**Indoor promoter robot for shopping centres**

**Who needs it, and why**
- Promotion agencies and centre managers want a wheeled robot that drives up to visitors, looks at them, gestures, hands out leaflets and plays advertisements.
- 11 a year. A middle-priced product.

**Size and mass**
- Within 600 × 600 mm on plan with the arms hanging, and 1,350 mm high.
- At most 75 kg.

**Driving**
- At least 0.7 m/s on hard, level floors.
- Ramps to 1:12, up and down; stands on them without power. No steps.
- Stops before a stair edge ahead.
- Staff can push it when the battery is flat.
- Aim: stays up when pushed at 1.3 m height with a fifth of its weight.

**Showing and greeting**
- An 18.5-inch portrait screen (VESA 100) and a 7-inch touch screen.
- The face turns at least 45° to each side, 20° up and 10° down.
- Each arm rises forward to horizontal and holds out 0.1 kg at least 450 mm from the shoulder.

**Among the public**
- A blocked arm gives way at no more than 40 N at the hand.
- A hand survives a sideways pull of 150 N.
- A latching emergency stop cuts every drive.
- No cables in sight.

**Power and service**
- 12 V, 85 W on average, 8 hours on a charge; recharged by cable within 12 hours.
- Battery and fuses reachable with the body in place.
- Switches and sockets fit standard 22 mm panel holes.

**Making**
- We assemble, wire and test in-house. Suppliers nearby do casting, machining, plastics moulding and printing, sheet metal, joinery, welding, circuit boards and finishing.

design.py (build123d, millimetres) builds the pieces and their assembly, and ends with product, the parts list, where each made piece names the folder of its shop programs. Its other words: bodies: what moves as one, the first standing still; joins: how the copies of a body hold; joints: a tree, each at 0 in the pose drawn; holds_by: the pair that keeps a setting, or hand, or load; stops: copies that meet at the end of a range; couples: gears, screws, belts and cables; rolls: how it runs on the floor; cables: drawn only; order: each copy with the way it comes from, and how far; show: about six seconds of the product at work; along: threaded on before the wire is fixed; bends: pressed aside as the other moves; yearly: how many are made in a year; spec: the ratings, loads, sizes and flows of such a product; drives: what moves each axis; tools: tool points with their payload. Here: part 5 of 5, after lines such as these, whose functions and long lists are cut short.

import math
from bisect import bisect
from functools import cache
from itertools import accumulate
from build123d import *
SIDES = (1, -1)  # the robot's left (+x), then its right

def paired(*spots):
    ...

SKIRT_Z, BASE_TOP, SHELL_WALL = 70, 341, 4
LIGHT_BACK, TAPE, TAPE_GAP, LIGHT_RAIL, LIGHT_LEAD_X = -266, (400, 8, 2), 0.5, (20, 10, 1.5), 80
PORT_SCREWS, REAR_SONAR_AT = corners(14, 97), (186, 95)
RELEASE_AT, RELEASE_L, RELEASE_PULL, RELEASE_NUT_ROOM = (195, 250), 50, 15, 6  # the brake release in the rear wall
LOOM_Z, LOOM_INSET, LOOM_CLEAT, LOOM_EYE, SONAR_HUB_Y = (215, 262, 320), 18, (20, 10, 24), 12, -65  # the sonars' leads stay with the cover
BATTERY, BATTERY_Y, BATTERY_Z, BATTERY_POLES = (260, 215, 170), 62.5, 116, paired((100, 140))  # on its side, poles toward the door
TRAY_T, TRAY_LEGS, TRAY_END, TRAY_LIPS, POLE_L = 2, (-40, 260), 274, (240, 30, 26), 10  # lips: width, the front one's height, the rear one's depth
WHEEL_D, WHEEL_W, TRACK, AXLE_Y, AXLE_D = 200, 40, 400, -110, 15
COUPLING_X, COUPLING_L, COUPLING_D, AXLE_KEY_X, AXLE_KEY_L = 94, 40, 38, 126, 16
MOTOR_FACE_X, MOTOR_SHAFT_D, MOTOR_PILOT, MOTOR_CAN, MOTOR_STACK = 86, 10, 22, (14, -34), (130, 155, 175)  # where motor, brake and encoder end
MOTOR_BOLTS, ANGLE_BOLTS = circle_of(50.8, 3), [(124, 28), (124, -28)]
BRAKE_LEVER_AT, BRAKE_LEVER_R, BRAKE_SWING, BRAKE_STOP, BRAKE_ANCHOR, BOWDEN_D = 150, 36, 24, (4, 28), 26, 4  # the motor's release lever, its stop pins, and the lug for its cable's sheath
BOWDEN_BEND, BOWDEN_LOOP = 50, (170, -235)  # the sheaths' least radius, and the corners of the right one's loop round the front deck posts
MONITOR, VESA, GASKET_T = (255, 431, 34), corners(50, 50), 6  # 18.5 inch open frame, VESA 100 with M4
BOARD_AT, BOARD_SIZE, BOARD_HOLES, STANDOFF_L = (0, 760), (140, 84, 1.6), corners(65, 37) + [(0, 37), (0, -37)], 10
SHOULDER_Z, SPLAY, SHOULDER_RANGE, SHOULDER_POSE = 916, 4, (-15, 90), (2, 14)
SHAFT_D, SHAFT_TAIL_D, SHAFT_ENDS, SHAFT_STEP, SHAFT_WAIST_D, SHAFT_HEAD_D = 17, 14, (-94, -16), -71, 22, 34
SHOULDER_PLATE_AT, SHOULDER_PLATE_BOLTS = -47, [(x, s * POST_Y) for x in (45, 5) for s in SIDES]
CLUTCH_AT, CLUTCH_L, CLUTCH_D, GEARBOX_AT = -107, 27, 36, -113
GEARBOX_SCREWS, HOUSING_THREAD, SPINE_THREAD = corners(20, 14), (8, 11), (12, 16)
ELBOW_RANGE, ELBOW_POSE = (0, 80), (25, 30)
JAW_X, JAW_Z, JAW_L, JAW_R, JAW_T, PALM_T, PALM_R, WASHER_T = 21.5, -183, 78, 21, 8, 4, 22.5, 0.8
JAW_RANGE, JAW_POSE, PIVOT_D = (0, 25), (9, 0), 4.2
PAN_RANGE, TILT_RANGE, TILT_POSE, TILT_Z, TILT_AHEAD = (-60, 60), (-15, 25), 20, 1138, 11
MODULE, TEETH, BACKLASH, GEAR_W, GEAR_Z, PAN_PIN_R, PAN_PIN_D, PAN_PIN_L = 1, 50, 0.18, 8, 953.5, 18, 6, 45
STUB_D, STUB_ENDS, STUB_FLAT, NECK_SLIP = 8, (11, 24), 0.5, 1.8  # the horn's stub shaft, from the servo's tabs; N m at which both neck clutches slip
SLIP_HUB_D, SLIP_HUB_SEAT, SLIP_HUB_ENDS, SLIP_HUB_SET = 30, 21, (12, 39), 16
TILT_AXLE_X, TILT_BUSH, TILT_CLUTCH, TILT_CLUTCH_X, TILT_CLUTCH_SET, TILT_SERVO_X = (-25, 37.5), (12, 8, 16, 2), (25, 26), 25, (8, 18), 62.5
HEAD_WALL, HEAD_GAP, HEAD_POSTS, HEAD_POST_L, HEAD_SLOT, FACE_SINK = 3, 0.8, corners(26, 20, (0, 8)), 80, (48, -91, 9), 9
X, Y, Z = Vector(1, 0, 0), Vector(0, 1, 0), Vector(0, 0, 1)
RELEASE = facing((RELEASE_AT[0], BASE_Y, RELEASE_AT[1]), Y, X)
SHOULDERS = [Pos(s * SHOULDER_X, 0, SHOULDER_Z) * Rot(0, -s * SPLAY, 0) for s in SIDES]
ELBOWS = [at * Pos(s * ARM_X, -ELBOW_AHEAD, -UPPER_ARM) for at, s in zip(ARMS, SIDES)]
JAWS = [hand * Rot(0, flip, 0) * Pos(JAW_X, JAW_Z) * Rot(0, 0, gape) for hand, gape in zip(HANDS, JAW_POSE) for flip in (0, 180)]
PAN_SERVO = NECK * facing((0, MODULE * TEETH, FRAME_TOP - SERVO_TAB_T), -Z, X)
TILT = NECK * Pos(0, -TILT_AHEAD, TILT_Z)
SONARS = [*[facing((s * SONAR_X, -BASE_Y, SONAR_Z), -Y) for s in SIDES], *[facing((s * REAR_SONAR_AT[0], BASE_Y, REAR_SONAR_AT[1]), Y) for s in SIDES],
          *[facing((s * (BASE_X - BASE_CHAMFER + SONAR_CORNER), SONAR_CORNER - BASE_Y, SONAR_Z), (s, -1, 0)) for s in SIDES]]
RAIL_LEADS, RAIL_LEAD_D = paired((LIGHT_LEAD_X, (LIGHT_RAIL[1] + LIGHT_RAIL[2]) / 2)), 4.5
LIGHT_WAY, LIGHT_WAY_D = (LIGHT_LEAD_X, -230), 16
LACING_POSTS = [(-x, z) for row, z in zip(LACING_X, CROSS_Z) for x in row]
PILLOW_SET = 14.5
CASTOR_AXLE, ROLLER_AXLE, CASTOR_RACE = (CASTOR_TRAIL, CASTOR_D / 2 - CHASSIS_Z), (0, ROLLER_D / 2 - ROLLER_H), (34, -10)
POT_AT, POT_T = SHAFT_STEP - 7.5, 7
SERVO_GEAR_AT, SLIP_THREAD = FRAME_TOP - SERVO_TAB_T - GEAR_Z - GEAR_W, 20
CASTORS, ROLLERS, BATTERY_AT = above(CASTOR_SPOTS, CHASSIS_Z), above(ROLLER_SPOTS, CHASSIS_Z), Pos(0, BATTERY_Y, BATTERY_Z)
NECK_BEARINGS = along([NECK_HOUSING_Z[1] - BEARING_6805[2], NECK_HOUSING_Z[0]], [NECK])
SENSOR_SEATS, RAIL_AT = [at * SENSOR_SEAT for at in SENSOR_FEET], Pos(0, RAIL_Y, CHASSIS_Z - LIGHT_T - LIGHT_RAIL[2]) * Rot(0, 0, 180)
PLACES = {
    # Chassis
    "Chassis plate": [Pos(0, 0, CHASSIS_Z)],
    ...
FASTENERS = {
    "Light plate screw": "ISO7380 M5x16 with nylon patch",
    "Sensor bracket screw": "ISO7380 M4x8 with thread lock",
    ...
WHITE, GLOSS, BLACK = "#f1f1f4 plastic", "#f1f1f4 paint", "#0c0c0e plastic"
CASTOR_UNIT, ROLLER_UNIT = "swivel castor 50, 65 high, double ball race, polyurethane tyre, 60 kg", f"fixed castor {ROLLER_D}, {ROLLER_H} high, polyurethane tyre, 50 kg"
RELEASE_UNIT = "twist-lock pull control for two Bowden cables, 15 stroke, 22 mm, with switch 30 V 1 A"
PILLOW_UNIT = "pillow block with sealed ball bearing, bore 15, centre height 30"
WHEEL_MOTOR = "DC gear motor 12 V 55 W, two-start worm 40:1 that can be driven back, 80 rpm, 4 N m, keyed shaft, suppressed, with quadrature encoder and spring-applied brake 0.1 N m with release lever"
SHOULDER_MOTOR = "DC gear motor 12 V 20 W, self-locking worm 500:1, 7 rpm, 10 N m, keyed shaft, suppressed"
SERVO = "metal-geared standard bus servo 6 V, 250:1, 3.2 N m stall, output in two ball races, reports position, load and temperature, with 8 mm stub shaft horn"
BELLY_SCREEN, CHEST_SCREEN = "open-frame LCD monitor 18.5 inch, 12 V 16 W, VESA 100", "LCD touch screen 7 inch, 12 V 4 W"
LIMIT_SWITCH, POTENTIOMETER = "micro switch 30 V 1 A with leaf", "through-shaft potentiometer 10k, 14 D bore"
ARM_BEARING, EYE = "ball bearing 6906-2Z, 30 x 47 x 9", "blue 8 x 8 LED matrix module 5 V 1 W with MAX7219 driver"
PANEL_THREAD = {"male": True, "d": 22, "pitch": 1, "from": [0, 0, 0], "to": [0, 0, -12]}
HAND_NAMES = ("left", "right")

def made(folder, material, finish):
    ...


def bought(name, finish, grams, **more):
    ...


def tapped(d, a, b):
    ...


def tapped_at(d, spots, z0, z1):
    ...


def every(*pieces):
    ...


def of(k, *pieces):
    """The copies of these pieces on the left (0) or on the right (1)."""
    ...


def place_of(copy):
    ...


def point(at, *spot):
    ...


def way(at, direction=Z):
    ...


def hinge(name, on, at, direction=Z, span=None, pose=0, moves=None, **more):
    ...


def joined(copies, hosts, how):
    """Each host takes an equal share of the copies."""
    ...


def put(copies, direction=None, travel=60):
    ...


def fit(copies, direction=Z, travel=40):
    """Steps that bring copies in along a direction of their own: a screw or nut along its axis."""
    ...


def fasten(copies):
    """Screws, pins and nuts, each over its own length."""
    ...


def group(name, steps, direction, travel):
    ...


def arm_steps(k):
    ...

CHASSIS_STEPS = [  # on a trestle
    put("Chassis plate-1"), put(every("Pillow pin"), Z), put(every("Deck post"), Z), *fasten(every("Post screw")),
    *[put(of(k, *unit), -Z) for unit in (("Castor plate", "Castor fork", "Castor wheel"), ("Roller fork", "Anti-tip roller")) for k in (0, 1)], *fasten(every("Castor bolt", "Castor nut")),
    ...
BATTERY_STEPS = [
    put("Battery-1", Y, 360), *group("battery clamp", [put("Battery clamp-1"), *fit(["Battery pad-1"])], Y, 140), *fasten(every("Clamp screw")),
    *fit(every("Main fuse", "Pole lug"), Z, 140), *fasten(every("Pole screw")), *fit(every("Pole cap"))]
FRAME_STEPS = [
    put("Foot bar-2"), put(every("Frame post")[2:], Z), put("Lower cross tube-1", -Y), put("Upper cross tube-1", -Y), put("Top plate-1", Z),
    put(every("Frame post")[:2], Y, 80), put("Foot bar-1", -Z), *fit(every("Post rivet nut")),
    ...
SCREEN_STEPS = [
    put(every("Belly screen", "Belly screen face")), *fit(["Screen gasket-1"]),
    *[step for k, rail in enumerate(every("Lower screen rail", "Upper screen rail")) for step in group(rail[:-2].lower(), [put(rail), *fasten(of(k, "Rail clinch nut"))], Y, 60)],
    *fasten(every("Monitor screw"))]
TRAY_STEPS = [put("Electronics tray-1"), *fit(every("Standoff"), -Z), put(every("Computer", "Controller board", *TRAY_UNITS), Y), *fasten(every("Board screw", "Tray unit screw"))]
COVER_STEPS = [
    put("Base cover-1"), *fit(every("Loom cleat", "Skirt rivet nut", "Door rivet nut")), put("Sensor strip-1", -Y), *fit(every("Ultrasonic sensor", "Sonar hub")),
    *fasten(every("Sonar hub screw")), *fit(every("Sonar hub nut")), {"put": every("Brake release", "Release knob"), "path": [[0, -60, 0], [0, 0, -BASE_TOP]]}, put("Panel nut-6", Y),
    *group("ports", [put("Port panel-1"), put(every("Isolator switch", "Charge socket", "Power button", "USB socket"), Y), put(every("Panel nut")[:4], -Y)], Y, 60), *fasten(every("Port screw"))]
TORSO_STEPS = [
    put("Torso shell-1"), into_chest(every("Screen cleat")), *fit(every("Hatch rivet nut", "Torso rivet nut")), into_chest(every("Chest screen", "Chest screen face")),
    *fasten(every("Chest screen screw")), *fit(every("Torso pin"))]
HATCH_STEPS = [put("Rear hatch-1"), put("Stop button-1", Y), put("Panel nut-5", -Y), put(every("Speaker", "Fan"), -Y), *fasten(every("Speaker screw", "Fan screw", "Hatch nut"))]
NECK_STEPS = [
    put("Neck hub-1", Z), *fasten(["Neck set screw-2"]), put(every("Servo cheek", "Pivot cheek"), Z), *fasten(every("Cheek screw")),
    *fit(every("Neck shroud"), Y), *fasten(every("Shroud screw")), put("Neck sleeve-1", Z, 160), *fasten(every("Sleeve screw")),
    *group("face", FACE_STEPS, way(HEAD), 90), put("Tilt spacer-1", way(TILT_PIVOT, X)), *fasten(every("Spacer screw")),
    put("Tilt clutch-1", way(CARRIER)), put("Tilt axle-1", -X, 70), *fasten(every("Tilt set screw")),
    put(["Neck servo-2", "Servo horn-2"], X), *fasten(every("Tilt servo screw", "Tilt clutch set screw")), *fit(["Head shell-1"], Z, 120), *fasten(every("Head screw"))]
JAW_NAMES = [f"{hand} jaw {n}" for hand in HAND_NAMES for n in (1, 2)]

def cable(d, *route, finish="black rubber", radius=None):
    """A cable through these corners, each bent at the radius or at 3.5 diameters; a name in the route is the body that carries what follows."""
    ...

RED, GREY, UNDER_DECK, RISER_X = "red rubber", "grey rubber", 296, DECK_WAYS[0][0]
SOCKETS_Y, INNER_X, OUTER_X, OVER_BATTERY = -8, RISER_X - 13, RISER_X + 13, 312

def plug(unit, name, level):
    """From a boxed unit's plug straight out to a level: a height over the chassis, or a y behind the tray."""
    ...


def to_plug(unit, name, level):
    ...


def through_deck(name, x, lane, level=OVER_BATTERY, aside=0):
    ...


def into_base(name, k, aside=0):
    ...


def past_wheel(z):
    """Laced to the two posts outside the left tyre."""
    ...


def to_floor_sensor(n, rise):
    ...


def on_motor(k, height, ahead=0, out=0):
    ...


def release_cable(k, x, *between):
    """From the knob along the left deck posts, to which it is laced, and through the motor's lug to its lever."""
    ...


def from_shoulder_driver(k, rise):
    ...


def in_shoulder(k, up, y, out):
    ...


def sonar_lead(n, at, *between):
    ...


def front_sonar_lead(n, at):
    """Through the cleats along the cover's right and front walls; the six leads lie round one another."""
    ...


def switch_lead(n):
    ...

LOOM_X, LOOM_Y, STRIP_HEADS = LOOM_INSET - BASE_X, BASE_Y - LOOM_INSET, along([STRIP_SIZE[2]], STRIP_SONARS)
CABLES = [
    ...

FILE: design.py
    cable(3, *through_deck("charger", OUTER_X, 13.5, aside=4), (130, 150, OVER_BATTERY), (160, 160, 285), *[point(RELEASE, 0, -15, out - RELEASE_L) for out in (-30, 5)], finish=GREY),  # brake release's switch
    cable(3, *into_base("floor", 0, 3), *past_wheel(194), (170, -198, 194), (-170, -198, 194), *to_floor_sensor(1, 194), finish=GREY),
    cable(3, *into_base("light", 1), *past_wheel(187), (*LIGHT_WAY, 187), (*LIGHT_WAY, 50), *[point(RAIL_AT, -LIGHT_LEAD_X, y, RAIL_LEADS[0][1]) for y in (-6, LIGHT_RAIL[2])]),
    cable(3, *into_base("floor", 2, -9), *past_wheel(180), *to_floor_sensor(0, 165), finish=GREY),
    cable(3, *into_base("wheels", 3), *to_plug("Wheel driver", "commands", 130), finish=GREY),
    cable(3, *into_base("floor", 4, -3), *to_floor_sensor(2, 115), finish=GREY),
    cable(3, *through_deck("floor", RISER_X, 18, OVER_BATTERY + 8, 9), (-140, 170, OVER_BATTERY + 8), (-166, 170, 285), (-205, 185, 250), *to_floor_sensor(3, 180), finish=GREY),
    # From the drivers and the sonar hub
    cable(6, *plug("Wheel driver", "motor 1", 268), (170, -64, 268), on_motor(0, 168, out=24.5), on_motor(0, MOTOR_STACK[0], out=24.5)),
    cable(6, *plug("Wheel driver", "motor 2", 258), (180, -140, 258), (-76, -165, 262), on_motor(1, 162, out=24.5), on_motor(1, MOTOR_STACK[0], out=24.5)),
    *[cable(4, *plug("Wheel driver", f"encoder {k + 1}", 282), (200 - 8 * k, -64 + 8 * k, 288), on_motor(k, MOTOR_STACK[2] + 20), on_motor(k, MOTOR_STACK[2]), finish=GREY) for k in (0, 1)],
    *[cable(4, *from_shoulder_driver(1 - k, 740), in_shoulder(k, -118, 0, GEARBOX_AT - 16), in_shoulder(k, -92, 0, GEARBOX_AT - 16)) for k in (0, 1)],  # shoulder motors
    *[cable(3, *from_shoulder_driver(2 + k, 775), in_shoulder(k, -80, 38, -80), in_shoulder(k, -15, 40, POT_AT + 2.5), in_shoulder(k, -15, 11.6, POT_AT + 2.5), finish=GREY) for k in (0, 1)],  # potentiometers
    *[switch_lead(n) for n in range(4)],
    *[front_sonar_lead(n, at) for n, at in enumerate((SONARS[5], SONARS[1], SONARS[0], SONARS[4], *STRIP_HEADS))],
    sonar_lead(6, SONARS[3], (LOOM_X, 20, LOOM_Z[1] - 2), (LOOM_X, 210, LOOM_Z[1] - 2), (-222, 250, 230), (-222, 250, REAR_SONAR_AT[1])),
    sonar_lead(7, SONARS[2], (LOOM_X, 16, LOOM_Z[1] + 2), (LOOM_X, 210, LOOM_Z[1] + 2), (-205, LOOM_Y, LOOM_Z[2]), (165, LOOM_Y, LOOM_Z[2]), (165, LOOM_Y - 6, LOOM_Z[0])),
    # Bowden cables of the brake release
    release_cable(0, 165),
    release_cable(1, BOWDEN_LOOP[0], *paired(BOWDEN_LOOP)),
]


product = {
    "name": "Wheeled retail promo robot",
    "yearly": 11,
    "pieces": {
        "Chassis plate": made("chassis_plate", "aluminium 5052-H32", "dark grey paint"),
        "Light plate": made("light_plate", "acrylic", "#22c4f2 plastic"),
        "Light rail": made("light_rail", "aluminium 6063-T6", "aluminium"),
        "LED tape": bought("self-adhesive blue LED tape 12 V 2 W, 400 long", "#22c4f2 plastic", 8),
        "Sensor bracket": made("sensor_bracket", "mild steel S235", "zinc steel"),
        "Floor sensor": bought("infrared distance sensor 5 V, 40 to 300 mm", "black plastic", 5),
        "Sensor grommet": bought("cable grommet for a 16 hole in 5 sheet", "black rubber", 1, material="rubber EPDM"),
        "Castor plate": bought(CASTOR_UNIT, "zinc steel", 60),
        "Castor fork": bought(CASTOR_UNIT, "zinc steel", 55),
        "Castor wheel": bought(CASTOR_UNIT, "grey rubber", 45),
        "Roller fork": bought(ROLLER_UNIT, "zinc steel", 60),
        "Anti-tip roller": bought(ROLLER_UNIT, "grey rubber", 30),
        "Axle": made("axle", "steel C45", "blackened steel"),
        "Wheel key": bought("parallel key DIN 6885 A 5x5x25", "steel", 5),
        "Axle key": bought("parallel key DIN 6885 A 5x5x16", "steel", 3),
        "Pillow pin": bought("spring pin ISO 8752 6 x 12", "blackened steel", 2, material="spring steel"),
        "Wheel hub": made("wheel_hub", "aluminium 6061-T6", "aluminium"),
        "Drive wheel": bought("wheel 200 x 40, solid rubber tyre on a steel disc, bore 30, 4 holes on PCD 50", "black rubber", 1150, material="steel"),
        "Pillow block": bought(PILLOW_UNIT, "#3a5a7a paint", 330),
        "Pillow bearing inner ring": bought(PILLOW_UNIT, "steel", 80, threads=[tapped(5, (13, 0, PILLOW_SET), (AXLE_D / 2, 0, PILLOW_SET))]),
        "Coupling": bought("Oldham coupling 38 x 40, keyed bores 10 and 15, 20 N m, for 2.5 mm of offset and 3 degrees", "aluminium", 100, threads=[tapped(5, (COUPLING_D / 2, 0, z), (d / 2, 0, z)) for d, z in ((MOTOR_SHAFT_D, 6), (AXLE_D, COUPLING_L - 6))]),
        "Motor angle": made("motor_angle", "mild steel S235", "zinc steel"),
        "Wheel motor": bought(WHEEL_MOTOR, "black paint", 1350, threads=tapped_at(6, MOTOR_BOLTS, 0, -12)),
        "Wheel motor shaft": bought(WHEEL_MOTOR, "steel", 35),
        "Brake lever": bought(WHEEL_MOTOR, "zinc steel", 22),
        "Battery tray": made("battery_tray", "aluminium 5052-H32", "aluminium"),
        "Battery": bought("sealed lead-acid AGM battery 12 V 75 Ah, with handle", "dark grey plastic", 23000,
                          threads=[tapped(6, (x, BATTERY[1] / 2 + POLE_L, z), (x, BATTERY[1] / 2 + POLE_L - 12, z)) for x, z in BATTERY_POLES]),
        "Battery guide": made("battery_guide", "aluminium 5052-H32", "aluminium"),
        "Battery clamp": made("battery_clamp", "mild steel S235", "zinc steel"),
        "Battery pad": made("battery_pad", "foam", "black foam"),
        "Pole lug": bought("ring terminal M6 for 10 mm2", "copper", 8, material="copper"),
        "Pole cap": bought("insulating cap for a battery terminal", "black rubber", 4, material="rubber EPDM"),
        "Battery guard": bought("low-voltage disconnect 12 V 60 A, opens at 11 V, with remote input and 60 s off delay", "blue plastic", 160),
        "Wheel driver": bought("dual motor driver 6 to 34 V, 2 x 15 A, 30 A peak, serial, with encoder and enable inputs", "black plastic", 90),
        "Sonar hub": bought("parking sensor controller 12 V 1 W, 8 channels, serial", "black plastic", 90),
        "Fuse block": bought("fuse block 32 V, 8 blade fuses on two buses, and negative bus", "black plastic", 160),
        "Main fuse": bought("MRBF terminal fuse 58 V 40 A on its insulated pole holder", "red plastic", 75),
        "Charge fuse": bought("blade fuse 32 V 10 A in its holder", "black plastic", 25),
        "Motor relay": bought("power relay 12 V coil, contact 40 A, 120 A on making", "black plastic", 45),
        "Earth tag": bought("serrated ring terminal M4 for 6 mm2", "brass", 1, material="brass C260"),
        "Deck post": made("deck_post", "aluminium 6061-T6", "aluminium"),
        "Deck": made("deck", "aluminium 5052-H32", "aluminium"),
        "Grommet": bought("cable grommet for a 50 hole in 3 sheet", "black rubber", 4, material="rubber EPDM"),
        "Light grommet": bought("cable grommet for a 16 hole in 5 sheet", "black rubber", 1, material="rubber EPDM"),
        "Foot bar": made("foot_bar", "aluminium 6063-T6", "aluminium"),
        "Deck rivet nut": bought("knurled flush rivet nut M8", "zinc steel", 6, threads=tapped_at(8, [(0, 0)], 0, -16)),
        "Frame post": made("frame_post", "aluminium 6063-T6", "aluminium"),
        "Lower cross tube": made("lower_cross_tube", "aluminium 6063-T6", "aluminium"),
        "Upper cross tube": made("upper_cross_tube", "aluminium 6063-T6", "aluminium"),
        "Top plate": made("top_plate", "aluminium 5052-H32", "aluminium"),
        "Lower screen rail": made("lower_screen_rail", "aluminium 5052-H32", "aluminium"),
        "Upper screen rail": made("upper_screen_rail", "aluminium 5052-H32", "aluminium"),
        "Belly screen": bought(BELLY_SCREEN, "black plastic", 2200, threads=tapped_at(4, VESA, -MONITOR[2], 8 - MONITOR[2])),
        "Belly screen face": bought(BELLY_SCREEN, "#4f939c plastic", 300),
        "Screen gasket": made("screen_gasket", "foam", "black foam"),
        "Electronics tray": made("electronics_tray", "aluminium 5052-H32", "aluminium"),
        "Tube spacer": bought("steel spacer 10 x 5.3 x 18", "zinc steel", 8),
        "Lacing post": bought("aluminium hexagon spacer M4 x 130 with stud", "aluminium", 14, threads=[{**tapped(4, (0, 0, 0), (0, 0, -6)), "male": True}]),
        "Standoff": bought("self-clinching standoff M3 x 10 with the wide 5.4 barrel", "zinc steel", 1.3, threads=tapped_at(3, [(0, 0)], STANDOFF_L, 0)),
        "Computer": bought("mini-ITX computer 12 V 25 W with heat sink, two video outputs, SSD and Wi-Fi", "#2a6a48 plastic", 750),
        "Controller board": made("controller_board", "FR4", "green"),
        "Shoulder driver": bought("dual motor driver 6 to 34 V, 2 x 7.5 A, serial, with current limit, and potentiometer, limit switch and enable inputs", "black plastic", 80),
        "Amplifier": bought("class D audio amplifier 12 V, 2 x 22 W peak", "black plastic", 110),
        "Computer converter": bought("buck-boost converter 9 to 18 V in, 12 V 5 A out", "aluminium", 110),
        "Screen converter": bought("buck-boost converter 9 to 18 V in, 12 V 5 A out, for the screens", "aluminium", 110),
        "Servo converter": bought("step-down converter 12 V in, 6 V 8 A out", "aluminium", 110),
        "Base cover": made("base_cover", "HDPE", WHITE),
        "Skirt rivet nut": bought("knurled flush rivet nut M5", "zinc steel", 2, threads=tapped_at(5, [(0, 0)], 0, -11)),
        "Base lid": made("base_lid", "ABS", WHITE),
        "Lid seal": made("lid_seal", "foam", "#f1f1f4 foam"),
        "Sensor strip": made("sensor_strip", "ABS", WHITE),
        "Ultrasonic sensor": bought("ultrasonic parking sensor 40 kHz, with spring clips for a 16 hole", "#3a1830 plastic", 12),
        "Loom cleat": made("loom_cleat", "HDPE", WHITE),
        "Port panel": made("port_panel", "aluminium 5052-H32", "aluminium"),
        "Battery door": made("battery_door", "ABS", WHITE),
        "Fuse door": made("fuse_door", "ABS", WHITE),
        "Door rivet nut": bought("knurled flush rivet nut M4", "zinc steel", 1.5, threads=tapped_at(4, [(0, 0)], 0, -11)),
        "Isolator switch": bought("battery isolator switch 24 V 50 A, 22 mm", "red plastic", 70, threads=[PANEL_THREAD]),
        "Charge socket": bought("charging socket 12 V 10 A, keyed, with drive inhibit pin, 22 mm", "black plastic", 25, threads=[PANEL_THREAD]),
        "Power button": bought("latching push button 12 V, two poles, 22 mm", "steel", 25, threads=[PANEL_THREAD]),
        "USB socket": bought("USB panel socket, 22 mm", "black plastic", 20, threads=[PANEL_THREAD]),
        "Brake release": bought(RELEASE_UNIT, "zinc steel", 110, threads=[{**PANEL_THREAD, "from": [0, 0, RELEASE_NUT_ROOM], "to": [0, 0, -SHELL_WALL]}]),
        "Release knob": bought(RELEASE_UNIT, "yellow plastic", 30),
        "Panel nut": bought("panel nut M22 x 1", "black plastic", 2, threads=[{**PANEL_THREAD, "male": False, "to": [0, 0, 4]}]),
        "Torso shell": made("torso_shell", "HDPE", WHITE),
        "Torso rivet nut": bought("knurled flush rivet nut M5", "zinc steel", 2, threads=tapped_at(5, [(0, 0)], 0, -11)),
        "Torso pin": bought("tapered locating pin 8 x 18 with M5 stud", "steel", 7, threads=[{**tapped(5, (0, 0, 0), (0, 0, -8)), "male": True}]),
        "Screen cleat": made("screen_cleat", "HDPE", WHITE),
        "Chest screen": bought(CHEST_SCREEN, "black plastic", 220),
        "Chest screen face": bought(CHEST_SCREEN, "#41699a plastic", 50),
        "Hatch rivet nut": bought("knurled flush rivet nut M4", "zinc steel", 1.5, threads=tapped_at(4, [(0, 0)], 0, -11)),
        "Rear hatch": made("rear_hatch", "ABS", WHITE),
        "Shoulder door": made("shoulder_door", "ABS", WHITE),
        "Stop button": bought("latching emergency stop button, NC contact 24 V 3 A, 22 mm", "red plastic", 60, threads=[PANEL_THREAD]),
        "Speaker": bought("speaker 3 inch, 4 ohm, 22 W peak", "black paint", 330),
        "Fan": bought("fan 80 x 25, 12 V 1.5 W", "black plastic", 75),
        "Shoulder plate": made("shoulder_plate", "structural steel S355", "zinc steel"),
        "Post rivet nut": bought("knurled flush rivet nut M5", "zinc steel", 2, threads=tapped_at(5, [(0, 0)], 0, -11)),
        "Shoulder housing": made("shoulder_housing", "aluminium 6061-T6", "aluminium"),
        "Shoulder bearing outer ring": bought("BEARING 6203", "steel", 45),
        "Shoulder bearing inner ring": bought("BEARING 6203", "steel", 20),
        "Arm bearing outer ring": bought(ARM_BEARING, "steel", 28),
        "Arm bearing inner ring": bought(ARM_BEARING, "steel", 18),
        "Shoulder shaft": made("shoulder_shaft", "steel C45", "blackened steel"),
        "Circlip": bought("circlip DIN 471 17 x 1", "blackened steel", 1, flexible=True),
        "Hub pin": bought("spring pin ISO 8752 5 x 12", "blackened steel", 1.2, material="spring steel"),
        "Lever spacer": made("lever_spacer", "aluminium 6063-T6", "aluminium"),
        "Stop lever": made("stop_lever", "mild steel S235", "zinc steel"),
        "Stop post": bought("steel spacer 10 x 5.3 x 12", "zinc steel", 5),
        "Buffer": bought("rubber sleeve 12 x 9.5 x 12", "black rubber", 1, material="rubber NBR"),
        "Limit switch": bought(LIMIT_SWITCH, "black plastic", 3),
        "Switch leaf": bought(LIMIT_SWITCH, "steel", 0.2, material="spring steel", flexible=True),
        "Switch spacer": bought("brass spacer 5 x 2.2 x 6", "brass", 0.7),
        "Potentiometer": bought(POTENTIOMETER, "blue plastic", 12),
        "Potentiometer rotor": bought(POTENTIOMETER, "white plastic", 2),
        "Potentiometer spacer": bought("aluminium spacer 6 x 3.2 x 21", "aluminium", 1.2),
        "Slip clutch": bought("friction slip coupling set to 8 N m, keyed bore 10 and D bore 14", "steel", 170, threads=[tapped(5, (CLUTCH_D / 2, 0, z), (d / 2, 0, z)) for d, z in ((MOTOR_SHAFT_D, 6), (SHAFT_TAIL_D, CLUTCH_L - 6))]),
        "Motor bridge": made("motor_bridge", "aluminium 5052-H32", "aluminium"),
        "Shoulder motor": bought(SHOULDER_MOTOR, "steel", 450, threads=tapped_at(4, GEARBOX_SCREWS, 0, -8)),
        "Shoulder motor shaft": bought(SHOULDER_MOTOR, "steel", 26),
        "Arm hub": made("arm_hub", "aluminium 6061-T6", "aluminium"),
        "Felt ring": made("felt_ring", "felt", "dark grey felt"),
        "Arm spine": made("arm_spine", "aluminium 6061-T6", "aluminium"),
        "Elbow tongue": made("elbow_tongue", "PA12", GLOSS),
        "Elbow pin": bought("hardened dowel pin ISO 8734, 6 m6 x 65", "steel", 14, material="bearing steel 100Cr6"),
        "Left arm front": made("left_arm_front", "PA12", GLOSS),
        "Left arm back": made("left_arm_back", "PA12", GLOSS),
        "Right arm front": made("right_arm_front", "PA12", GLOSS),
        "Right arm back": made("right_arm_back", "PA12", GLOSS),
        "Elbow fork": made("elbow_fork", "aluminium 5052-H32", "dark grey paint"),
        "Friction disc": made("friction_disc", "acetal (POM)", "black plastic"),
        "Elbow disc springs": bought("two disc springs DIN 2093 A 12.5 face to face, free 2.0, fitted 1.6", "blackened steel", 1, material="spring steel"),
        "Centre strip": made("centre_strip", "PA12", GLOSS),
        "Forearm shell A": made("forearm_shell_a", "PA12", GLOSS),
        "Forearm shell B": made("forearm_shell_b", "PA12", GLOSS),
        "Palm plate": made("palm_plate", "ABS", WHITE),
        "Jaw": made("jaw", "ABS", WHITE),
        "Jaw pad": made("jaw_pad", "rubber EPDM", "white rubber"),
        "Jaw front washer": bought("nylon friction washer 20 x 4.3 x 0.8", "white plastic", 0.3, material="PA6"),
        "Jaw back washer": bought("nylon friction washer 20 x 4.3 x 0.8", "white plastic", 0.3, material="PA6"),
        "Jaw disc springs": bought("two disc springs DIN 2093 B 8 face to face, free 1.1, fitted 0.8", "blackened steel", 0.2, material="spring steel"),
        "Neck housing": made("neck_housing", "aluminium 6061-T6", "aluminium"),
        "Neck pin": bought("spring pin ISO 8752 4 x 12", "blackened steel", 0.8, material="spring steel"),
        "Neck collar": made("neck_collar", "acetal (POM)", BLACK),
        "Neck bearing outer ring": bought("BEARING 6805", "steel", 14),
        "Neck bearing inner ring": bought("BEARING 6805", "steel", 8),
        "Neck shaft": made("neck_shaft", "steel C45", "blackened steel"),
        "Neck gear": made("neck_gear", "brass C360", "brass"),
        "Pan stop pin": bought("hardened dowel pin ISO 8734, 6 m6 x 45", "steel", 10, material="bearing steel 100Cr6"),
        "Neck servo": bought(SERVO, "black plastic", 65),
        "Servo horn": bought(SERVO, "steel", 7),
        "Slip hub": bought(f"friction torque limiter hub 30, bore 8, set to {NECK_SLIP} N m", "steel", 75,
                           threads=[tapped(4, (SLIP_HUB_D / 2, 0, SLIP_HUB_SET), (STUB_D / 2, 0, SLIP_HUB_SET)),
                                    {"male": True, "d": SLIP_THREAD, "pitch": 1, "from": [0, 0, SLIP_HUB_ENDS[1]], "to": [0, 0, SERVO_GEAR_AT + GEAR_W - 2]}]),
        "Slip hub nut": bought("torque limiter's self-locking adjusting nut M20 x 1, with disc spring and lining", "steel", 17,
                               threads=[{"male": False, "d": SLIP_THREAD, "pitch": 1, "from": [0, 0, 0], "to": [0, 0, 8]}]),
        "Servo gear": made("servo_gear", "acetal (POM)", "white plastic"),
        "Neck hub": made("neck_hub", "aluminium 6061-T6", "aluminium"),
        "Neck sleeve": made("neck_sleeve", "acetal (POM)", BLACK),
        "Neck shroud": made("neck_shroud", "PA12", "#0c0c0e paint"),
        "Servo cheek": made("servo_cheek", "structural steel S355", "black paint"),
        "Pivot cheek": made("pivot_cheek", "structural steel S355", "black paint"),
        "Tilt spacer": made("tilt_spacer", "brass C360", "brass"),
        "Tilt axle": made("tilt_axle", "steel C45", "blackened steel"),
        "Tilt clutch": bought(f"friction slip coupling 25 x 26, bores 8, set to {NECK_SLIP} N m", "aluminium", 45, threads=[tapped(4, (TILT_CLUTCH[0] / 2, 0, z), (STUB_D / 2, 0, z)) for z in TILT_CLUTCH_SET]),
        "Tilt bush": bought("flanged sintered bronze bush ISO 2795, 8 x 12 x 8", "bronze", 4.5, material="sintered bronze"),
        "Head bracket": made("head_bracket", "PA12", "#0c0c0e paint"),
        "Head carrier": made("head_carrier", "aluminium 5052-H32", "aluminium"),
        "Eye module": bought(EYE, "black plastic", 45),
        "Eye LED dots": bought(EYE, "#3f86ff plastic", 6),
        "Camera": bought("USB camera board 5 V, 1280 x 720 at 30 fps", "dark grey plastic", 12),
        "Microphone": bought("omnidirectional USB microphone board 5 V", "black plastic", 4),
        "Face plate": made("face_plate", "ABS", WHITE),
        "Face unit spacer": bought("nylon retaining spacer 6 x 3.2 x 3", "white plastic", 0.1, material="PA6"),
        "Visor mask": made("visor_mask", "foam", "#0c0c0e foam"),
        "Visor": made("visor", "acrylic", "#2a2b30 clear, smoked"),
        "Head post": bought("aluminium hexagon spacer M4 x 80, tapped at both ends", "aluminium", 8, threads=tapped_at(4, [(0, 0)], 0, 12) + tapped_at(4, [(0, 0)], HEAD_POST_L, HEAD_POST_L - 12)),
        "Head shell": made("head_shell", "ABS", WHITE),
        **{name: {"bought": size} for name, size in FASTENERS.items()},
    },

    "bodies": {
        "frame": ["Chassis plate-1"],
        **{f"{hand} wheel": of(k, "Axle", "Wheel key", "Axle key", "Wheel hub", "Hub set screw", "Drive wheel", "Wheel screw", "Pillow bearing inner ring", "Pillow set screw",
                               "Coupling", "Motor set screw", "Axle set screw", "Wheel motor shaft") for k, hand in enumerate(HAND_NAMES)},
        **{f"{hand} {name}": of(k, piece) for k, hand in enumerate(HAND_NAMES)
           for name, piece in (("castor swivel", "Castor fork"), ("castor wheel", "Castor wheel"), ("roller", "Anti-tip roller"), ("brake lever", "Brake lever"))},
        "brake release": ["Release knob-1"],
        **{f"{hand} upper arm": of(k, "Shoulder shaft", "Shoulder bearing inner ring", "Arm bearing inner ring", "Circlip", "Hub pin", "Lever spacer", "Stop lever", "Potentiometer rotor",
                                   "Slip clutch", "Gearbox set screw", "Shaft set screw", "Shoulder motor shaft", "Arm hub", "Felt ring", "Arm spine", "Spine screw", "Hub bolt", "Elbow tongue", "Elbow pin",
                                   "Arm top screw", "Arm front screw", "Arm back screw") + every(f"{hand.title()} arm front", f"{hand.title()} arm back") for k, hand in enumerate(HAND_NAMES)},
        **{f"{hand} forearm": of(k, "Elbow fork", "Friction disc", "Elbow bolt", "Elbow disc springs", "Elbow nut", "Centre strip", "Fork screw", "Forearm shell A", "Forearm shell B",
                                 "Forearm screw", "Palm plate", "Wrist screw", "Jaw front washer", "Jaw back washer", "Jaw screw", "Jaw nut washer", "Jaw disc springs", "Jaw nut") for k, hand in enumerate(HAND_NAMES)},
        **{name: [jaw, tip] for name, jaw, tip in zip(JAW_NAMES, every("Jaw"), every("Jaw pad"))},
        "neck": every("Neck shaft", "Neck bearing inner ring", "Neck gear", "Pan stop pin", "Neck set screw", "Neck hub", "Neck sleeve", "Sleeve screw", "Neck shroud", "Shroud screw",
                      "Servo cheek", "Pivot cheek", "Cheek screw", "Tilt spacer", "Spacer screw", "Tilt axle", "Tilt set screw", "Tilt clutch", "Tilt clutch set screw") + ["Servo horn-2"],
        "pan servo": ["Servo horn-1", *every("Slip hub", "Servo gear", "Slip hub nut", "Slip hub set screw")],
        "head": ["Neck servo-2", *every("Head carrier", "Head bracket", "Head bracket screw", "Tilt bush", "Tilt servo screw", "Eye module", "Eye LED dots", "Camera", "Microphone", "Face unit spacer", "Face unit screw",
                                        "Face plate", "Face screw", "Visor mask", "Visor", "Head post", "Head shell", "Head screw")],
    },
    "joins": [
        *joined(every("Frame post"), every("Foot bar"), "weld"), *joined(every("Frame post"), ["Top plate-1"], "weld"),  # TIG
        *[[tube, post, "weld"] for tube in every("Lower cross tube", "Upper cross tube") for post in every("Frame post")[2:]],
        *joined(every("Screen cleat"), ["Torso shell-1"], "weld"), *joined(every("Loom cleat"), ["Base cover-1"], "weld"),  # hot gas
        *joined(every("Deck clinch nut"), ["Deck-1"], "press"), *joined(every("Grommet"), ["Deck-1"], "snap"), *joined(every("Light grommet", "Sensor grommet"), ["Chassis plate-1"], "snap"),  # nuts and standoffs are clinched
        *joined(every("Rail clinch nut"), every("Lower screen rail", "Upper screen rail"), "press"),
        *joined(every("Buffer"), every("Stop post"), "press"), *joined(every("Pole cap"), every("Pole screw"), "press"), *joined(every("Standoff"), ["Electronics tray-1"], "press"),
        *joined(every("Ultrasonic sensor"), ["Base cover-1"], "snap"),
        *joined(every("Skirt rivet nut", "Door rivet nut"), ["Base cover-1"], "crimp"),  # rivet nuts are upset behind the wall
        *joined(every("Hatch rivet nut", "Torso rivet nut"), ["Torso shell-1"], "crimp"), *joined(every("Deck rivet nut"), ["Deck-1"], "crimp"),
        *[[nut, min(every("Frame post"), key=lambda post: (place_of(post).position - place_of(nut).position).length), "crimp"] for nut in every("Post rivet nut")],
        *joined(every("Shoulder bearing outer ring"), every("Shoulder housing"), "press"), *joined(every("Shoulder bearing inner ring"), every("Shoulder shaft"), "press"),
        *joined(every("Arm bearing outer ring"), every("Shoulder housing"), "press"), *joined(every("Arm bearing inner ring"), every("Shoulder shaft"), "press"),
        *joined(every("Hub pin"), every("Arm hub"), "press"),
        *joined(every("Neck bearing outer ring"), ["Neck housing-1"], "press"), *joined(every("Neck bearing inner ring"), ["Neck shaft-1"], "press"),
        *joined(every("Elbow pin"), every("Arm spine"), "glue"),  # retaining compound
        *joined(every("Tray clinch nut"), ["Battery tray-1"], "press"), *joined(every("Pillow pin"), ["Chassis plate-1"], "press"),
        *joined(every("Neck pin"), ["Top plate-1"], "press"), *joined(every("Neck pin"), ["Neck housing-1"], "press"),
        ["Pan stop pin-1", "Neck gear-1", "press"], ["Neck collar-1", "Neck housing-1", "press"], *joined(every("Tilt bush"), ["Head bracket-1"], "press"),
        ["Battery pad-1", "Battery clamp-1", "glue"], ["Lid seal-1", "Base lid-1", "glue"], *joined(every("Jaw pad"), every("Jaw"), "glue"),
        ["LED tape-1", "Light rail-1", "glue"], ["Screen gasket-1", "Belly screen-1", "glue"], ["Visor mask-1", "Face plate-1", "glue"], ["Visor-1", "Visor mask-1", "glue"],
    ],
    "joints": [
        *[hinge(f"{hand} wheel", "frame", Pos(s * TRACK / 2, AXLE_Y, WHEEL_D / 2), X) for hand, s in zip(HAND_NAMES, SIDES)],
        *[joint for k, hand in enumerate(HAND_NAMES) for joint in (
            hinge(f"{hand} castor swivel", "frame", CASTORS[k] * Pos(0, 0, CASTOR_RACE[1] / 2)),
            hinge(f"{hand} castor wheel", f"{hand} castor swivel", PLACES["Castor wheel"][k], X),
            hinge(f"{hand} roller", "frame", PLACES["Anti-tip roller"][k], X),
            hinge(f"{hand} brake lever", "frame", PLACES["Brake lever"][k] * Pos(BRAKE_LEVER_AT, *MOTOR_CAN), -X, (0, BRAKE_SWING)))],
        {"name": "brake release", "type": "slide", "on": "frame", "moves": "brake release", "at": point(RELEASE), "axis": way(RELEASE), "range": [0, RELEASE_PULL],
         "holds_by": ["Release knob-1", "Brake release-1"]},
        hinge("head pan", "frame", NECK_BEARINGS[0], Z, PAN_RANGE, moves="neck"),
        hinge("pan servo", "frame", PAN_SERVO, -Z),
        hinge("head tilt", "neck", TILT, -X, TILT_RANGE, TILT_POSE, "head"),
        *[hinge(f"{hand} shoulder", "frame", SHOULDERS[k] * Pos(SIDES[k] * SHOULDER_PLATE_AT, 0), -X, SHOULDER_RANGE, SHOULDER_POSE[k], f"{hand} upper arm") for k, hand in enumerate(HAND_NAMES)],
        *[hinge(f"{hand} elbow", f"{hand} upper arm", ELBOWS[k], -X, ELBOW_RANGE, ELBOW_POSE[k], f"{hand} forearm", holds_by=[of(k, "Friction disc")[0], *of(k, "Elbow tongue")])
          for k, hand in enumerate(HAND_NAMES)],
        *[hinge(name, f"{HAND_NAMES[n // 2]} forearm", JAWS[n], Z, JAW_RANGE, JAW_POSE[n // 2], holds_by=[f"Jaw front washer-{n + 1}", f"Jaw-{n + 1}"],
                after={JAW_NAMES[n + SIDES[n % 2]]: -JAW_POSE[n // 2]}) for n, name in enumerate(JAW_NAMES)],
    ],
    "stops": [  # the shoulders also have hard stops 1 degree past their ranges, pan and tilt 4 to 5 degrees past
        *[{"joint": "brake release", "at": end, "between": ["Release knob-1", "Brake release-1"]} for end in (0, RELEASE_PULL)],
        *[{"joint": f"{hand} brake lever", "at": end, "between": of(k, "Brake lever", "Wheel motor")} for k, hand in enumerate(HAND_NAMES) for end in (0, BRAKE_SWING)],
        *[{"joint": f"{hand} elbow", "at": end - ELBOW_POSE[k], "between": of(k, "Elbow fork", "Elbow pin")} for k, hand in enumerate(HAND_NAMES) for end in ELBOW_RANGE],
        *[{"joint": name, "at": JAW_RANGE[1] - JAW_POSE[n // 2], "between": [f"Jaw-{n + 1}", *of(n // 2, "Centre strip")]} for n, name in enumerate(JAW_NAMES)],
        *[{"joint": name, "at": JAW_RANGE[0] - JAW_POSE[n // 2], "between": of(n // 2, "Jaw pad")} for n, name in enumerate(JAW_NAMES)],
    ],
    "couples": [{"follows": "pan servo", "drive": "head pan", "ratio": -1, "between": ["Servo gear-1", "Neck gear-1"]},
                *[{"follows": f"{hand} brake lever", "drive": "brake release", "ratio": BRAKE_SWING / RELEASE_PULL, "cable": True} for hand in HAND_NAMES]],
    "bends": [[leaf, *of(k, "Stop lever")] for k in (0, 1) for leaf in of(k, "Switch leaf")],
    "rolls": {"along": [0, -1, 0],  # it also steers, by the wheels' difference in speed
              "wheels": [[f"{hand} {name}", *of(k, piece)] for name, piece in (("wheel", "Drive wheel"), ("castor wheel", "Castor wheel")) for k, hand in enumerate(HAND_NAMES)]},
    "drives": [
        *[{"joint": f"{hand} wheel", "by": of(k, "Wheel motor", "Wheel motor shaft"), "rated": 4, "peak": 8, "speed": 480, "brake": True} for k, hand in enumerate(HAND_NAMES)],
        *[{"joint": f"{hand} shoulder", "by": of(k, "Shoulder motor", "Shoulder motor shaft"), "rated": 6, "peak": 8, "speed": 42} for k, hand in enumerate(HAND_NAMES)],
        {"joint": "head pan", "by": ["Neck servo-1", "Servo horn-1"], "rated": 1.5, "peak": NECK_SLIP, "speed": 60},
        {"joint": "head tilt", "by": ["Neck servo-2", "Servo horn-2"], "rated": 1.5, "peak": NECK_SLIP, "speed": 45},
    ],
    "tools": [{"on": of(k, "Jaw")[0], "at": point(JAWS[2 * k], 1 - JAW_X, 10 - JAW_L), "payload_kg": 0.1} for k in (0, 1)],
    # Rails. Thick single cores carry one pole; every other cable has all of its load's cores in one sheath.
    #   Battery bus   12 V, 40 A: main fuse on the plus pole, isolator, battery guard, fuse block (10 mm2; from its negative bus 6 mm2 to the chassis and 1.5 mm2 to the guard)
    #                 The guard drops every load under 11 V, and a minute after the power button is let out; the button's other pole shuts the computer down
    #                 The charge socket joins ahead of the isolator, through a 10 A fuse of its own
    #   Drive bus     12 V, 40 A: behind the motor relay; fuses of 30 A (wheel driver, 4 mm2), 10 A (shoulder driver), 5 A (servo converter) and 1 A (sense lead)
    #   Computer      12 V, 5 A from the computer converter; it gives 5 V by USB to the camera and the microphone
    #   Screens       12 V, 5 A from the screen converter
    #   Sound         12 V, 5 A fuse; amplifier to both speakers
    #   Controller    12 V, 3 A fuse; its own converter gives 5 V, 2 A to the eyes and the floor sensors. No two of its plugs are alike
    #   Servos        6 V, 8 A from the servo converter to the plug "servo supply"; on through a resettable 1.1 A fuse each to "pan" and "head"
    #                 Their clutches slip at 1.8 N m (1.4 A), so a held head doesn't stall them; the fuses trip under the stall current of 2.5 A
    #                 They report position, load and temperature on their signal core; after a slip the controller finds zero again on the hard stops
    # Wheel motors (6 A, 14 A peak each) and their encoders: wheel driver, a cable each; commands and enable by the plug "wheels"
    #   The yellow knob at the back, pulled and twisted, lifts both without current or tools, so that the robot can be pushed
    # Shoulder motors (1.7 A, limited to 3 A each), potentiometers and limit switches: shoulder driver, a cable each; commands and enable by the plug "shoulders"
    #   Their worms lock themselves, and the clutches slip at 8 N m, under the gears' 10
    # Sonars: their hub, plug "sonars". Floor sensors: plug "floor". Fan: plug "fan". LED tape: plug "light"
    # Stop button: plug "stop". It feeds the relay's coil, the brakes and both drivers' enable, so it stops the robot even if the relay has welded;
    #   the fused sense lead brings the drive bus back to the plug "relay", by which the controller sees that
    # Charger: its plug grounds the socket's inhibit pin, which holds the relay off and the brakes on by the plug "charger"; the brake release's switch grounds the same line
    "cables": CABLES,
    "order": [
        *CHASSIS_STEPS,
        *group("deck", [put("Deck-1"), *fasten(every("Deck clinch nut")), put(every("Grommet", "Deck rivet nut"), Z)], Z, 60), *fasten(every("Deck screw")),
        put("Base lid-1", Z), put("Lid seal-1", Z), *fasten(every("Lid screw")), *group("frame", FRAME_STEPS, Z, 100), *fasten(every("Foot bolt")),
        put(every("Tube spacer"), Y, 30), {"group": "tray", "steps": TRAY_STEPS}, {"put": ["@tray"], "path": [[0, 20, 0], [300, 0, 0]]},
        *group("belly screen", SCREEN_STEPS, -Y, 250), *fasten(every("Tray screw")), put(every("Lacing post")[:len(LACING_POSTS)], Y),
        *group("torso shell", TORSO_STEPS, Z, 800), *fit(every("Torso screw"), Z, 300),
        *group("base cover", COVER_STEPS, Z, 1100), *fasten(every("Cover screw")),
        *arm_steps(0), *arm_steps(1),
        *NECK_STEPS,
        *group("hatch", HATCH_STEPS, Y, 100), *fit(["Shoulder door-1"]), *fasten(every("Hatch screw")),
        *BATTERY_STEPS, *fit(every("Battery door", "Fuse door")), *fasten(every("Door screw")),
    ],
    "show": [
        {"move": {"roll": 400, "head tilt": -20}, "seconds": 1.5},
        {"light": True, "move": {"head pan": 40, "head tilt": 0, "left shoulder": 70}, "seconds": 1.7},
        {"move": {"head pan": -40, "head tilt": -25, "left shoulder": 10, "right shoulder": 60}, "seconds": 1.6},
        {"move": {"roll": 0, "head pan": 0, "head tilt": 0, "left shoulder": 0, "right shoulder": 0}, "seconds": 1.6},
    ],
    "spec": {"size": [600, 600, 1350], "grams": 60000, "volts": 12, "watts": 85, "run_hours": 8},
}
